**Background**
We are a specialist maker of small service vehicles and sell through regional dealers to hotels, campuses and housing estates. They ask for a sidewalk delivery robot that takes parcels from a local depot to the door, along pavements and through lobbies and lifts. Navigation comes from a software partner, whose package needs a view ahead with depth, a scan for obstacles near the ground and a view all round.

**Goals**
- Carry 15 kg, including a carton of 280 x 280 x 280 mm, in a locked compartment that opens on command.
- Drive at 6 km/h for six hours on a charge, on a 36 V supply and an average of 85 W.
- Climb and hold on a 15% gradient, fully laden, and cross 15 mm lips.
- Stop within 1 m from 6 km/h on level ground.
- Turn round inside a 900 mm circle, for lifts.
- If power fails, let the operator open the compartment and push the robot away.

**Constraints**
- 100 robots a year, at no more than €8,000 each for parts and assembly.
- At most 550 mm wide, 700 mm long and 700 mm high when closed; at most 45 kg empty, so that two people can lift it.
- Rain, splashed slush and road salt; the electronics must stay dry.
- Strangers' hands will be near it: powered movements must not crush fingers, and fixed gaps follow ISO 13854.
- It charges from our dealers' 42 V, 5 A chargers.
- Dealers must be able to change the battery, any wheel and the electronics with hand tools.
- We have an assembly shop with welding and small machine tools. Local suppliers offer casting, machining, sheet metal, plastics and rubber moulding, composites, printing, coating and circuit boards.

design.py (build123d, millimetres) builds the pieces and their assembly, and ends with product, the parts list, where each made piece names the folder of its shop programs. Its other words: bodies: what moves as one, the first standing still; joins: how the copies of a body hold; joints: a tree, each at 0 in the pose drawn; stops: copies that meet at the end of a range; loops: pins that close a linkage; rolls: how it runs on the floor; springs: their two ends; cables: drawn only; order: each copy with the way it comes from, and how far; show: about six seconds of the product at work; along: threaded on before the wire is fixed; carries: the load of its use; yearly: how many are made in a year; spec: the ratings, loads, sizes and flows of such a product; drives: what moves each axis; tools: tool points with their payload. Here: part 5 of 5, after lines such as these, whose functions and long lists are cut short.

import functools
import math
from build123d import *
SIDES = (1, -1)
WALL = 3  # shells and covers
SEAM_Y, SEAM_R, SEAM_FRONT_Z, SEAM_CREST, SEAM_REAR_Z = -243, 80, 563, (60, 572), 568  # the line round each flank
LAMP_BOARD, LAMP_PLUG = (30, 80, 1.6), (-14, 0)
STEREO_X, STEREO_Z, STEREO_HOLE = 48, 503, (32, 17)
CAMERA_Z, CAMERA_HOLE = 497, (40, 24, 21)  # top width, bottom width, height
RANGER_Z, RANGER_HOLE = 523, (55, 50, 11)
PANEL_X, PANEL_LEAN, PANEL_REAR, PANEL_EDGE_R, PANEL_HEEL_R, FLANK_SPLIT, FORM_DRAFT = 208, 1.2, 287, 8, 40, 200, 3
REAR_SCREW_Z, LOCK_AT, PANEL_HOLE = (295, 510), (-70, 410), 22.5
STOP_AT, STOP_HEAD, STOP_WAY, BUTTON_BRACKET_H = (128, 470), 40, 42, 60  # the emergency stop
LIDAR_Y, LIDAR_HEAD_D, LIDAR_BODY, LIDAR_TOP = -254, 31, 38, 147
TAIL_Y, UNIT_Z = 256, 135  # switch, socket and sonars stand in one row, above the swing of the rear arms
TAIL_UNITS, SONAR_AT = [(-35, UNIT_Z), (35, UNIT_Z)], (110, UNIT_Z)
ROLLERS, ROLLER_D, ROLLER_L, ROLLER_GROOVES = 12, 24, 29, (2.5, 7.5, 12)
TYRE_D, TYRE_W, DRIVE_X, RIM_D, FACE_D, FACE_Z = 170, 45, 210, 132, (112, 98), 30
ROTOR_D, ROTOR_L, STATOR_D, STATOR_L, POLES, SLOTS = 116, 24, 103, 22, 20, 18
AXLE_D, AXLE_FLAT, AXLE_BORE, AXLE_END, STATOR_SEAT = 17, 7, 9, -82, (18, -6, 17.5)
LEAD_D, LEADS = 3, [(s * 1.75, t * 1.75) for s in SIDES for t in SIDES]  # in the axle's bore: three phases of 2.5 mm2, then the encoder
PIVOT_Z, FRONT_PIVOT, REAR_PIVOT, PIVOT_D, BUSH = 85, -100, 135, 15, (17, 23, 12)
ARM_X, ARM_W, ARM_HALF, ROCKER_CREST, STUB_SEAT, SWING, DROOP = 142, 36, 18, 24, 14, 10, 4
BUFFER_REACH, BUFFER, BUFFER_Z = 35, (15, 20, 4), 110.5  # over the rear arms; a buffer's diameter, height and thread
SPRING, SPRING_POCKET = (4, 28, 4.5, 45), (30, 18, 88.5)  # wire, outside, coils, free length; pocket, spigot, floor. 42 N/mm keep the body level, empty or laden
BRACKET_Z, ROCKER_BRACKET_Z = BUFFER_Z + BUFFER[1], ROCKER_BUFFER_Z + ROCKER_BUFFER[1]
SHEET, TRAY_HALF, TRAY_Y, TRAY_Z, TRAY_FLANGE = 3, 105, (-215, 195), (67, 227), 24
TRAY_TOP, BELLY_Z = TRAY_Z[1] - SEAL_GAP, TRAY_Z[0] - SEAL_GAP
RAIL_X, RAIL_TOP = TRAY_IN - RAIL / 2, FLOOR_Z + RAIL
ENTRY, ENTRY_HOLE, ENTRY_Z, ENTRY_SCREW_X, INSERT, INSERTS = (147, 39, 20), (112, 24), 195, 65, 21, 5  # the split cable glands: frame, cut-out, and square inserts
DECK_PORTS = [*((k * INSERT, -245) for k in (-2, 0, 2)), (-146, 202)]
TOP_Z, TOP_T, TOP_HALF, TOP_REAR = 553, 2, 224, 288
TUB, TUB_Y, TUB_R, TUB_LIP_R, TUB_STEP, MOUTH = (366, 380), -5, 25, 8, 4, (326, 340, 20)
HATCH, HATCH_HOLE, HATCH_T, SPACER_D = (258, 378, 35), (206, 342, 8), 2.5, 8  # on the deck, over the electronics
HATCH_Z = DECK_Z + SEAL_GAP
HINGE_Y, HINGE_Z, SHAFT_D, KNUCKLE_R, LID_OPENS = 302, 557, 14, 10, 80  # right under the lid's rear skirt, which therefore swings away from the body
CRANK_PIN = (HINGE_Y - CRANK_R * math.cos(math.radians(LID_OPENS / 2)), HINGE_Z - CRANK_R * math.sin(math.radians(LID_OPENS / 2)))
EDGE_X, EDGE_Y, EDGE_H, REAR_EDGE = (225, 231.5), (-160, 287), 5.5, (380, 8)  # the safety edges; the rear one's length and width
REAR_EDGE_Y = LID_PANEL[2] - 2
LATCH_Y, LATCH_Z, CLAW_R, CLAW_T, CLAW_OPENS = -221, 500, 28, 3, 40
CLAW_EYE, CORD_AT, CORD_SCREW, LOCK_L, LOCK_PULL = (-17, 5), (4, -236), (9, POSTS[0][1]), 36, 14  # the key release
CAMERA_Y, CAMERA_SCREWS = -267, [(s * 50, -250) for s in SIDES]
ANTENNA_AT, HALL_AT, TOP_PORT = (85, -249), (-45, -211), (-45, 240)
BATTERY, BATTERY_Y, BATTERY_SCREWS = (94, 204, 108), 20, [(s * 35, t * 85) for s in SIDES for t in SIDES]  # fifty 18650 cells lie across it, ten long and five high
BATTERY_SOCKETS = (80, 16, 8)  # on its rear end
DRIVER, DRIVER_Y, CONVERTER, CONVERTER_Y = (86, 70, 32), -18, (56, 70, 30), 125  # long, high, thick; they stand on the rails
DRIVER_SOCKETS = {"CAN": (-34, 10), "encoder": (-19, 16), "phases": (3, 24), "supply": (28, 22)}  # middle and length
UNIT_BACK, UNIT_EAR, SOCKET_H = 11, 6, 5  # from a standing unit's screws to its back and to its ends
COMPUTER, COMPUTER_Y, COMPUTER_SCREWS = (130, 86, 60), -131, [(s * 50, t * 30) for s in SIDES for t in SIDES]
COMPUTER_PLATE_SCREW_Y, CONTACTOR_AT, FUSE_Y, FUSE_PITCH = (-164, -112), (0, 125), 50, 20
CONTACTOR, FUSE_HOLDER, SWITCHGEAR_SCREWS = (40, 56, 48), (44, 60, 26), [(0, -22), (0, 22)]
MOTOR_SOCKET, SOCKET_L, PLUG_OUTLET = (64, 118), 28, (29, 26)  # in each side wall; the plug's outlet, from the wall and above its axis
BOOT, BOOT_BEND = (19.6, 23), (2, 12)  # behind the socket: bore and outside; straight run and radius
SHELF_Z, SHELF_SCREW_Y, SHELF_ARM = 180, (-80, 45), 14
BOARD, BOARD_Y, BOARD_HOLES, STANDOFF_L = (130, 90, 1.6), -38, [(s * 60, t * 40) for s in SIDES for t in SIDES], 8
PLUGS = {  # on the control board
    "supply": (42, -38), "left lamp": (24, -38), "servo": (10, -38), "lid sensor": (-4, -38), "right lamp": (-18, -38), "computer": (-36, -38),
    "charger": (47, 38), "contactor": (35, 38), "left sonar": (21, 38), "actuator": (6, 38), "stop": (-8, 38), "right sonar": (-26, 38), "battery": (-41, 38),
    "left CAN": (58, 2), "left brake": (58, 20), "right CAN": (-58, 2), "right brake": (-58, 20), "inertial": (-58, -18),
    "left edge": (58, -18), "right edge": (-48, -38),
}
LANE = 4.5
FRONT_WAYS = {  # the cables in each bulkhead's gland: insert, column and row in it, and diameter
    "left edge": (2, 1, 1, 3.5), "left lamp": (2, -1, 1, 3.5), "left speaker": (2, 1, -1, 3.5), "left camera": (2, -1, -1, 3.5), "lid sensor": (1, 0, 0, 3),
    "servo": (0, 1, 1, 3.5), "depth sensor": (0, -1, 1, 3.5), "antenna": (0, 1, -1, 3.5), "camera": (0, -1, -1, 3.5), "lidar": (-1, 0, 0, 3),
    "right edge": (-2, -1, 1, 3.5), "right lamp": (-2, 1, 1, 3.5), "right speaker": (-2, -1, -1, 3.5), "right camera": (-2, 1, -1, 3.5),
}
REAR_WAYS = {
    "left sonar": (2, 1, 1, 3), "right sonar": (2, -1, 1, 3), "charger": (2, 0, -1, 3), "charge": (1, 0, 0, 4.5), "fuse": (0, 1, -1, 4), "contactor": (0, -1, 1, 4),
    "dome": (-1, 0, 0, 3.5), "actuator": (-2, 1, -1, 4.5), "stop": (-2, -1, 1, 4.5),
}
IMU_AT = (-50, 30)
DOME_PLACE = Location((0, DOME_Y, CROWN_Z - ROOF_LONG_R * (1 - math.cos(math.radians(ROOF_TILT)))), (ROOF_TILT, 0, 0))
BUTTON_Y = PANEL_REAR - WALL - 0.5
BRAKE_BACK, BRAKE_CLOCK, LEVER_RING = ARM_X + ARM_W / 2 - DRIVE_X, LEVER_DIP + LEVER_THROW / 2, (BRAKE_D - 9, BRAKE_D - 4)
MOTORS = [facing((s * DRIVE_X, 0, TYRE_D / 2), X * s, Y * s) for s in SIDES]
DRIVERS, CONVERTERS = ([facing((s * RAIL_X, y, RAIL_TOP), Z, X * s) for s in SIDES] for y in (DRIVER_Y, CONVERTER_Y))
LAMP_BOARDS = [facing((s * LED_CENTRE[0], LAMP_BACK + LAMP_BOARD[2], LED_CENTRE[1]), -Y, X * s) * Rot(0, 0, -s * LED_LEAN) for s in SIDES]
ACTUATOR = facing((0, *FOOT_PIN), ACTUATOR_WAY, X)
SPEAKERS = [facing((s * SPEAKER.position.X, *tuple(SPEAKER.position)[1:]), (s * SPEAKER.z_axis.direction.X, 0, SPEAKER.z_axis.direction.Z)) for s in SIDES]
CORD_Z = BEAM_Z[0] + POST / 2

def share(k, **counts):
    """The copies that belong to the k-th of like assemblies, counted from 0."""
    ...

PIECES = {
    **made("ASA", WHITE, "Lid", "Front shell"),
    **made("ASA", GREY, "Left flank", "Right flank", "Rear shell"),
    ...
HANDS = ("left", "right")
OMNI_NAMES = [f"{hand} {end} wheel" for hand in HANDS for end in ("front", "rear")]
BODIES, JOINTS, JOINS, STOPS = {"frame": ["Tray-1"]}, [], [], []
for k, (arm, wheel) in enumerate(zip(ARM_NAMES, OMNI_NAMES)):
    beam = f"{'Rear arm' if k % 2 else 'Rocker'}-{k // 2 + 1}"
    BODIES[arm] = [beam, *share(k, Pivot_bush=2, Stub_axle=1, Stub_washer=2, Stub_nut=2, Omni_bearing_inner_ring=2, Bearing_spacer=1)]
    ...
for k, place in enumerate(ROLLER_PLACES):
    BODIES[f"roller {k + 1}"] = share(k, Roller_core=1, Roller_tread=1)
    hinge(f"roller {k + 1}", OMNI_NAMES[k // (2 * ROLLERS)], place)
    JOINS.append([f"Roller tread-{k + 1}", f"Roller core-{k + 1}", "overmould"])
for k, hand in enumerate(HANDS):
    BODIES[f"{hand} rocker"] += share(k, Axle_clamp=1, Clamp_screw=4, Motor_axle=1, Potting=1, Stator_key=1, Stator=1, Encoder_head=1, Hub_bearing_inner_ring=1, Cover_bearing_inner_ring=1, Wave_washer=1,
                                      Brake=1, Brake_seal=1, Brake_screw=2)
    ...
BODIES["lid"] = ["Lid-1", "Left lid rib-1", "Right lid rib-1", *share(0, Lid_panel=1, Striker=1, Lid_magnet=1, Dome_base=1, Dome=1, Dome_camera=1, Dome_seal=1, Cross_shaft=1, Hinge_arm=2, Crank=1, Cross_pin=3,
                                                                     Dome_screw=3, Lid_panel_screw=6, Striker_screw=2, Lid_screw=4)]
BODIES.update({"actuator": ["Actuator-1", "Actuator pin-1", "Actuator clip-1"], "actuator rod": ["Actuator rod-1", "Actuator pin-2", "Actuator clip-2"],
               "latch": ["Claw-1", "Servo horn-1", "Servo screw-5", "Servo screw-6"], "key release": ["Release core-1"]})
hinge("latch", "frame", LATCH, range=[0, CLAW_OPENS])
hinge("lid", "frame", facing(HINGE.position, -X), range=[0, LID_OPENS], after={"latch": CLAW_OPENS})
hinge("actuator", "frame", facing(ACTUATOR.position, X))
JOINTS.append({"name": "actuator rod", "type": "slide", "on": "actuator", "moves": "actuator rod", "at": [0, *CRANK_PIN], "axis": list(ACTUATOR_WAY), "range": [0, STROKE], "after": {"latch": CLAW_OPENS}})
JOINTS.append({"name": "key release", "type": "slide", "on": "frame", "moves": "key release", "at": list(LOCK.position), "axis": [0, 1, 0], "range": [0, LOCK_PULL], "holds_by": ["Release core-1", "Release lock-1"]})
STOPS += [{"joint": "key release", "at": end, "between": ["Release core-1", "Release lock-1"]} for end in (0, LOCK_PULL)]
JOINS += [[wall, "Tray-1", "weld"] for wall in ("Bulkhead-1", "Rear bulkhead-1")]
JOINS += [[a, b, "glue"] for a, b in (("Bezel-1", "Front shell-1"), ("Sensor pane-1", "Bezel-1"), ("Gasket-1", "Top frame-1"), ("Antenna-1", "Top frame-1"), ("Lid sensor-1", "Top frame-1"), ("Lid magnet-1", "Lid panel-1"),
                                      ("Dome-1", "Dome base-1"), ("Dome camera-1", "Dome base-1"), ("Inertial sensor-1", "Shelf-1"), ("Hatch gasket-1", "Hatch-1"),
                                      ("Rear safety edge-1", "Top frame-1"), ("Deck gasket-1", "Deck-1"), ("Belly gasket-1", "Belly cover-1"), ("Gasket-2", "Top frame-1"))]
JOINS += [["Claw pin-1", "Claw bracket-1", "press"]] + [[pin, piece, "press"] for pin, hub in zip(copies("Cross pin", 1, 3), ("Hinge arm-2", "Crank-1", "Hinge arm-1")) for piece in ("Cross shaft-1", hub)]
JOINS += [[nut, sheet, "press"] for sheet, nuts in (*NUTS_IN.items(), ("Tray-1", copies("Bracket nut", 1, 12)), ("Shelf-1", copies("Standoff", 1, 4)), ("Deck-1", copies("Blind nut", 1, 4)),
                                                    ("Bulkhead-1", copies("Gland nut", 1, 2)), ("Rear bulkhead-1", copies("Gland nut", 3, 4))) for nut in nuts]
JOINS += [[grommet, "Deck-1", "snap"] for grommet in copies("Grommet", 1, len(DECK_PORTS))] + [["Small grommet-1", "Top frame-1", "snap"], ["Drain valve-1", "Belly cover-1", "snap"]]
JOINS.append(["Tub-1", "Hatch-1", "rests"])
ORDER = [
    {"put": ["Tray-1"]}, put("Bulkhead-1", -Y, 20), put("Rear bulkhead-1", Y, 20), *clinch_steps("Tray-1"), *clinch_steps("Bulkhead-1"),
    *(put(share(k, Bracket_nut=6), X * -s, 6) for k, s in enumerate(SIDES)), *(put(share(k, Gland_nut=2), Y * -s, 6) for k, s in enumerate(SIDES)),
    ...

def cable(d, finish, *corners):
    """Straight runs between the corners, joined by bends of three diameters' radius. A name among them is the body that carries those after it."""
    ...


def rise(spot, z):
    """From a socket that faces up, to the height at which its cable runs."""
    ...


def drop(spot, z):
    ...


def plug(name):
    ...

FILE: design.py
def way(ways, name, *stations):
    """Points on a cable's lane through a bulkhead."""
    insert, column, row, _ = ways[name]
    return [(insert * INSERT + column * LANE, y, ENTRY_Z + row * LANE) for y in stations]


def ahead(name, finish, *corners):
    """From the control board or the computer through the front bulkhead, to under a port in the deck."""
    *_, row, d = FRONT_WAYS[name]
    lane, port = way(FRONT_WAYS, name, COMPUTER_PLUG_Y + row * LANE, DECK_PORTS[0][1] + row * LANE)
    start = rise(plug(name), 212 - row * LANE) if name in PLUGS else [(*lane[:2], COMPUTER_TOP)]
    return cable(d, finish, *start, lane, port, *corners)


def riser(name, finish, top, *corners):
    """On through the deck, up to top."""
    (x, y, _), = way(FRONT_WAYS, name, DECK_PORTS[0][1] + FRONT_WAYS[name][2] * LANE)
    return ahead(name, finish, (x, y, top), *corners)


def astern(name, finish, inside, turn, *corners):
    """From inside the tray through the rear bulkhead, as far as turn."""
    return cable(REAR_WAYS[name][3], finish, *inside, *way(REAR_WAYS, name, CONTACTOR_PLUG_Y, turn), *corners)


def past_fuses(name, x, z):
    """From the control board's rear edge, beside the fuses."""
    return [*rise(plug(name), z), (x, FUSE_Y - 28, z), (x, FUSE_Y + 60, z)]


def on_top(unit, size, along):
    """A point on the sockets of a standing unit."""
    return tuple((unit * Pos(UNIT_BACK - size[2] / 2, along, SHEET + size[1] + SOCKET_H)).position)


def wheel_cables(hand, s, k):
    """Phases and encoder leave through the hollow axle, potted. With the brake's lead they run in a slack loop to one plug; their sleeve is left off."""
    rocker, (y, z), loop = f"{hand} rocker", MOTOR_SOCKET, 182
    outlet, top, halls, leads = TRAY_HALF + PLUG_OUTLET[0], z + PLUG_OUTLET[1], -STATOR_L / 2 - 1.5, []
    for n, (u, v) in enumerate(LEADS):
        u, x, turn, slot = s * u, s * (outlet - 2 + v), s * (TRAY_HALF + 9 + v), s * (DRIVE_X + STATOR_SEAT[1] - 3.5 - v)
        leads.append(cable(LEAD_D, JACKET if n < 3 else SIGNAL, *rise((x, y - u, top), loop - u), (turn, u, loop - u), rocker, (turn, u, PIVOT_Z + v), (slot, u, PIVOT_Z + v), (slot, u, PIVOT_Z + (28 if n < 3 else 19))))
    return leads + [
        cable(1, SIGNAL, rocker, *((MOTORS[k] * Pos(0, -r, halls)).position for r in (STATOR_D / 2 - 2.3, 26))),
        cable(3.5, JACKET, *rise((s * (outlet + 4), y, top), loop), (s * (outlet + 4), 0, loop), rocker, (s * (outlet + 4), 0, z), (s * (DRIVE_X + BRAKE_BACK), 0, z)),
    ]


def driver_cables(hand, s, k):
    """From the motor socket's back up through its boot to driver and board; then the driver's CAN lead and its supply."""
    (y, z), back = MOTOR_SOCKET, TRAY_HALF - SOCKET_L
    boot = lambda u, v, top: [(s * back, y + u, z + v), *rise((s * (back - sum(BOOT_BEND) + v), y + u, z + v), top)]
    driver = lambda name, top, pin=0: drop(on_top(DRIVERS[k], DRIVER, DRIVER_SOCKETS[name][0] + pin), top)
    return [
        *(cable(LEAD_D, JACKET, *boot(4 * n, 3, 206 + 4 * n), *driver("phases", 206 + 4 * n, -7 * n * s)) for n in (-1, 0, 1)),
        cable(3, SIGNAL, *boot(3, -2.5, 218), *driver("encoder", 218)),
        cable(3.5, JACKET, *boot(-3, -2.5, 206), *drop(plug(f"{hand} brake"), 206)),
        cable(3, SIGNAL, *rise(plug(f"{hand} CAN"), 222), *driver("CAN", 222)),
        cable(4, BLACK_LEAD, *battery(s * 34, 198), (s * 94, y, 198), *driver("supply", 198, -5 * s)),
        cable(4, RED_LEAD, *contactor(12, -4 * s, 222), (s * 94, y, 222), *driver("supply", 222, 5 * s)),
    ]


def side_cables(hand, s, k):
    """Headlight, speaker, stereo camera, safety edge and sonar of one side."""
    lamp, speaker = (LAMP_BOARDS[k] * Pos(*LAMP_PLUG, 0)).position, (SPEAKERS[k] * Pos(0, 0, -12)).position
    port, edge = DECK_PORTS[0][1], (s * (EDGE_X[0] + 1), EDGE_Y[0] + 2, SEAM_FRONT_Z - 3)
    return [
        riser(f"{hand} lamp", JACKET, 395, (lamp.X, port - 8, 415), (lamp.X, port - 8, lamp.Z), lamp),
        riser(f"{hand} speaker", JACKET, speaker.Z, (s * 180, port, speaker.Z), (s * 180, speaker.Y, speaker.Z), speaker),
        riser(f"{hand} camera", SIGNAL, 420, *drop((s * STEREO_X, CAMERA_Y - 4.5, STEREO_Z - 12), 460)),
        riser(f"{hand} edge", SIGNAL, 350, (s * 205, port + 2 * LANE, 350), *drop(edge, 530)),
        astern(f"{hand} sonar", SIGNAL, past_fuses(f"{hand} sonar", 37 + 2 * s, 214 - 2 * s), 218, (s * SONAR_AT[0], 218, SONAR_AT[1]), (s * SONAR_AT[0], TAIL_Y - 26, SONAR_AT[1])),
    ]


def battery(x, z):
    """From the battery's sockets up to z."""
    return rise((x, BATTERY_Y + (BATTERY[1] - BATTERY_SOCKETS[1]) / 2, BELLY_Z + BATTERY[2] + BATTERY_SOCKETS[2]), z)


def contactor(x, y, z):
    """From a terminal on the contactor's top up to z."""
    return rise((CONTACTOR_AT[0] + x, CONTACTOR_PLUG_Y + y, CONTACTOR_AT[1] + CONTACTOR[1] / 2), z)


def fuse(k, z, run=0):
    """A terminal in the fuse holder's rear face, or a point behind it; k counts the fuses from the middle one."""
    return k * FUSE_PITCH, FUSE_Y + FUSE_HOLDER[0] / 2 + run, z


# Supply rails and their loads:
#   36 V, 30 A: battery, 30 A fuse, main switch, contactor, both motor drivers; these leads are 4 mm2.
#   36 V, 7.5 A: from the main switch through their own fuse to both converters. The charge socket reaches the battery's BMS through the other 7.5 A fuse. These cores are 0.75 mm2 or more.
#   24 V, 5 A: converter to control board. Its low-side switches feed both brakes (0.75 A each to lift, pulsed down to 0.3 A to hold), both headlights (0.06 A each) and the contactor's coil.
#     Its bridge feeds the lid's actuator, with 2 A at most to open and 0.65 A (90 N) to close, and measures the current. The lid turns back, either way, when that rises,
#     or when a safety edge is pressed or its lead is broken. The rear safety edge hangs on the end of the left one.
#   12 V, 5 A: converter to computer, whose USB ports feed four cameras, depth sensor and lidar; it also drives both speakers and the antenna.
#   5 V: on the control board, 2 A for its logic, lid sensor, inertial sensor and both sonars, and 3 A apart for the latch servo.
#   Each motor driver (15 A, 30 A peak) takes its orders by CAN, and brakes with 5 N m at most. Phases (2.5 mm2), encoder, Hall sensors, brake and release contact pass the socket in the tray's wall.
#   The battery's BMS is on the same CAN bus, and reports charge, cell temperature and a coming cut-off whether the contactor is open or closed.
#   One contact of the stop button feeds both brakes, the other the contactor's coil, the lid's bridge and the servo; the board reads both, and either stops the robot.
#   The contactor's coil also hangs on the break contacts of both brake releases and of the charge socket, in series: a pulled lever or a plugged charger cuts the drives, and the board reads which.
# Power on the move: computer 25 W, sensors 7, brakes 6, contactor 3, headlights 3 and board 1 are 50 W before the converters; the wheels take 35. Six hours are 510 of 630 Wh.
# A jacketed cable of several cores is drawn as one, without the keyed plug at each end
JACKET, SIGNAL, RED_LEAD, BLACK_LEAD = "black rubber", "grey plastic", "red plastic", "black plastic"
COMPUTER_PLUG_Y, COMPUTER_TOP, CONTACTOR_PLUG_Y = COMPUTER_Y - 30, RAIL_TOP + SHEET + COMPUTER[2] + 4, TRAY_Y[1] - SHEET - CONTACTOR[2] + 12
FUSE_IN, FUSE_OUT = SHELF_Z + 15, SHELF_Z + 23
(SWITCH_X, _), (SOCKET_X, _), (PORT_X, PORT_Y) = *TAIL_UNITS, DECK_PORTS[-1]
CONVERTER_PINS = [[on_top(unit, CONVERTER, s * along) for along in (-16, -5, 5, 16)] for unit, s in zip(CONVERTERS, SIDES)]  # from the front: output, plus, minus, and the link between both
DOME_WAY = [(DOME_PLACE * Pos(0, 0, z)).position for z in (-18, 7)]
CORD_EYE, CORD_X = (LATCH_Y + CLAW_EYE[0], LATCH_Z + CLAW_EYE[1]), -TUB[0] / 2 - 4
CABLES = [
    *(lead for k, (hand, s) in enumerate(zip(HANDS, SIDES)) for group in (wheel_cables, driver_cables, side_cables) for lead in group(hand, s, k)),
    cable(4, RED_LEAD, *battery(0, FUSE_IN), fuse(0, FUSE_IN)),
    astern("fuse", RED_LEAD, [fuse(0, FUSE_OUT), fuse(0, FUSE_OUT, 45)], 210, (SWITCH_X + 4, 210, UNIT_Z), (SWITCH_X + 4, TAIL_Y - 32, UNIT_Z)),
    astern("contactor", RED_LEAD, contactor(-LANE, 0, ENTRY_Z)[:1], 210, (SWITCH_X - 4, 210, UNIT_Z), (SWITCH_X - 4, TAIL_Y - 32, UNIT_Z)),
    cable(4.5, JACKET, *battery(FUSE_PITCH, FUSE_IN), fuse(1, FUSE_IN)),
    astern("charge", JACKET, [fuse(1, FUSE_OUT), fuse(1, FUSE_OUT, 45)], 212, (SOCKET_X - 3, 212, UNIT_Z), (SOCKET_X - 3, TAIL_Y - 26, UNIT_Z)),
    astern("charger", SIGNAL, past_fuses("charger", 44, 205), 212, (SOCKET_X + 4, 212, UNIT_Z), (SOCKET_X + 4, TAIL_Y - 26, UNIT_Z)),
    cable(3, SIGNAL, *rise(plug("battery"), 202), (-34, FUSE_Y + 30, 202), *battery(-27, 202)[::-1]),
    cable(4, RED_LEAD, *contactor(-11, 0, FUSE_IN), fuse(-1, FUSE_IN, 15), fuse(-1, FUSE_IN)),
    cable(4, RED_LEAD, fuse(-1, FUSE_OUT), fuse(-1, FUSE_OUT, 55), *drop(CONVERTER_PINS[1][1], FUSE_OUT - 6)),
    cable(4, BLACK_LEAD, *battery(-9, 216), *drop(CONVERTER_PINS[1][2], 216)),
    cable(4.5, JACKET, *rise(CONVERTER_PINS[1][3], 214), *drop(CONVERTER_PINS[0][3], 214)),
    cable(4, JACKET, *rise(CONVERTER_PINS[0][0], 213), (52, FUSE_Y + 30, 213), (52, BOARD_Y, 213), *drop(plug("supply"), 213)),
    cable(4, JACKET, *rise(CONVERTER_PINS[1][0], 216), (-52, FUSE_Y + 30, 216), (-52, BOARD_Y, 216), *drop((-29, COMPUTER_PLUG_Y - LANE, COMPUTER_TOP), 216)),
    cable(3, JACKET, *past_fuses("contactor", 35, 205), *contactor(17, -8, 186)[::-1]),
    cable(3.5, SIGNAL, *rise(plug("computer"), 202), *drop((-29, COMPUTER_PLUG_Y + LANE, COMPUTER_TOP), 192)),
    cable(2.5, SIGNAL, *rise(plug("inertial"), 210), *drop((*IMU_AT, SHELF_Z + SHEET + 9), 210)),
    ahead("lidar", SIGNAL, (-40, LIDAR_Y, 175), (-40, LIDAR_Y, LIDAR_TOP - 7), (-LIDAR_BODY / 2 - 5, LIDAR_Y, LIDAR_TOP - 7)),
    riser("camera", SIGNAL, 430, *drop((0, CAMERA_Y - 4.5, CAMERA_Z - 12), 465)),
    riser("depth sensor", SIGNAL, 440, (-20, CAMERA_Y - 6, 470), (-20, CAMERA_Y - 6, RANGER_Z - 6)),
    riser("antenna", JACKET, 432, *drop((*ANTENNA_AT, TOP_Z), 470)),
    riser("servo", SIGNAL, 390, (62, -242, 450), (62, LATCH_Y, LATCH_Z - 15), (46, LATCH_Y, LATCH_Z - 15)),
    ahead("lid sensor", SIGNAL, *rise((*DECK_PORTS[1], ENTRY_Z), 425), (-50, -245, 460), *rise((HALL_AT[0] - 17, HALL_AT[1], 500), TOP_Z + 4), (HALL_AT[0] - 5, HALL_AT[1], TOP_Z + 1.6)),
    cable(3.5, SIGNAL, (EDGE_X[0], EDGE_Y[1] - 7, SEAM_REAR_Z - 2), (TOP_HALF - 14, EDGE_Y[1] - 7, TOP_Z + 3), (TOP_HALF - 14, REAR_EDGE_Y, TOP_Z + 3), (REAR_EDGE[0] / 2, REAR_EDGE_Y, TOP_Z + 3)),
    astern("stop", JACKET, past_fuses("stop", -43, 208), 209, *rise((PORT_X - 3, PORT_Y - 4, ENTRY_Z + LANE), STOP_AT[1]), (STOP_AT[0], PORT_Y - 4, STOP_AT[1]), (STOP_AT[0], BUTTON_Y - 50, STOP_AT[1])),
    astern("actuator", JACKET, past_fuses("actuator", -36, 210), 216, *rise((PORT_X - 3, PORT_Y + 5, ENTRY_Z - LANE), 303), "actuator", *((ACTUATOR * Pos(x, 0, 35)).position for x in (-40, -18))),
    astern("dome", SIGNAL, [*rise((-12, COMPUTER_PLUG_Y, COMPUTER_TOP), 217), (-36, BOARD_Y, 217), (-36, FUSE_Y + 35, 217)], 213, *rise((PORT_X + 6, PORT_Y + 1, ENTRY_Z), 480),
           *rise((*TOP_PORT, 520), HINGE_Z + 12), (TOP_PORT[0], HINGE_Y - 6, HINGE_Z + 12), "lid", (-98, HINGE_Y - 6, HINGE_Z + 12), (-98, 180, 580), (0, -200, 587), *DOME_WAY),
    # The release cord: its sheath runs round the tub, and its wire slides back freely when the servo turns the claw
    cable(5, JACKET, *((x, y, LOCK_AT[1]) for x, y in ((LOCK_AT[0], PANEL_REAR - LOCK_L + 7), (LOCK_AT[0], 190), (CORD_X, 190), (CORD_X, CORD_AT[1]), CORD_AT)), (*CORD_AT, CORD_Z - 3)),
    cable(1.2, "stainless steel", *rise((*CORD_AT, CORD_Z - 3), CORD_Z + 14), "latch", (CORD_AT[0], *CORD_EYE), (-CLAW_T / 2, *CORD_EYE)),
]

product = {
    "name": "Sidewalk delivery robot",
    "yearly": 100,
    "pieces": PIECES,
    "bodies": BODIES,
    "joins": JOINS,
    "joints": JOINTS,
    "stops": STOPS,
    "loops": [{"between": ["actuator rod", "lid"], "at": [0, *CRANK_PIN], "axis": [1, 0, 0]}],
    "springs": [{"copy": f"Rear spring-{k + 1}", "from": [f"{hand} rear arm", [s * ARM_X, REAR_PIVOT + BUFFER_REACH, SPRING_POCKET[2]]], "to": ["frame", [s * ARM_X, REAR_PIVOT + BUFFER_REACH, BRACKET_Z]]} for k, (hand, s) in enumerate(zip(HANDS, SIDES))],
    "rolls": {"along": [0, -1, 0], "wheels": [[f"{hand} drive", f"Tyre-{k + 1}"] for k, hand in enumerate(HANDS)] + [[wheel, *share(k, Roller_tread=2 * ROLLERS)] for k, wheel in enumerate(OMNI_NAMES)]},
    "drives": [
        *({"joint": f"{hand} drive", "by": [f"Stator-{k + 1}", f"Rotor-{k + 1}"], "rated": 5, "peak": 14, "speed": 1120, "brake": True} for k, hand in enumerate(HANDS)),
        # 300 N, and 450 at its current limit, on the shut lid's lever of 38 mm. It has no brake: its worm gear holds the lid, up to the slip clutch
        {"joint": "lid", "by": ["Actuator-1", "Actuator rod-1"], "rated": 11.5, "peak": 17, "speed": 17, "brake": True},
        {"joint": "latch", "by": ["Latch servo-1", "Servo horn-1"], "rated": 0.5, "peak": 1.5, "speed": 300},
    ],
    "tools": [{"on": "Tub-1", "at": [0, TUB_Y, HATCH_Z + HATCH_T + WALL], "payload_kg": 15}],
    "carries": [{"on": ["Tub-1"], "newtons": 150}],
    "cables": CABLES,
    "order": ORDER,
    "show": [
        {"move": {"roll": 600}, "seconds": 2},
        {"move": {"latch": CLAW_OPENS}, "light": True, "seconds": 0.4},
        {"move": {"lid": LID_OPENS}, "seconds": 1.5},
        {"move": {"lid": 0}, "seconds": 1.3},
        {"move": {"latch": 0}, "seconds": 0.3},
        {"move": {"roll": 0}, "seconds": 1.5},
    ],
    "spec": {"grams": 35000, "size": [488, 634, 631], "volts": 36, "watts": 85, "run_hours": 6},
}
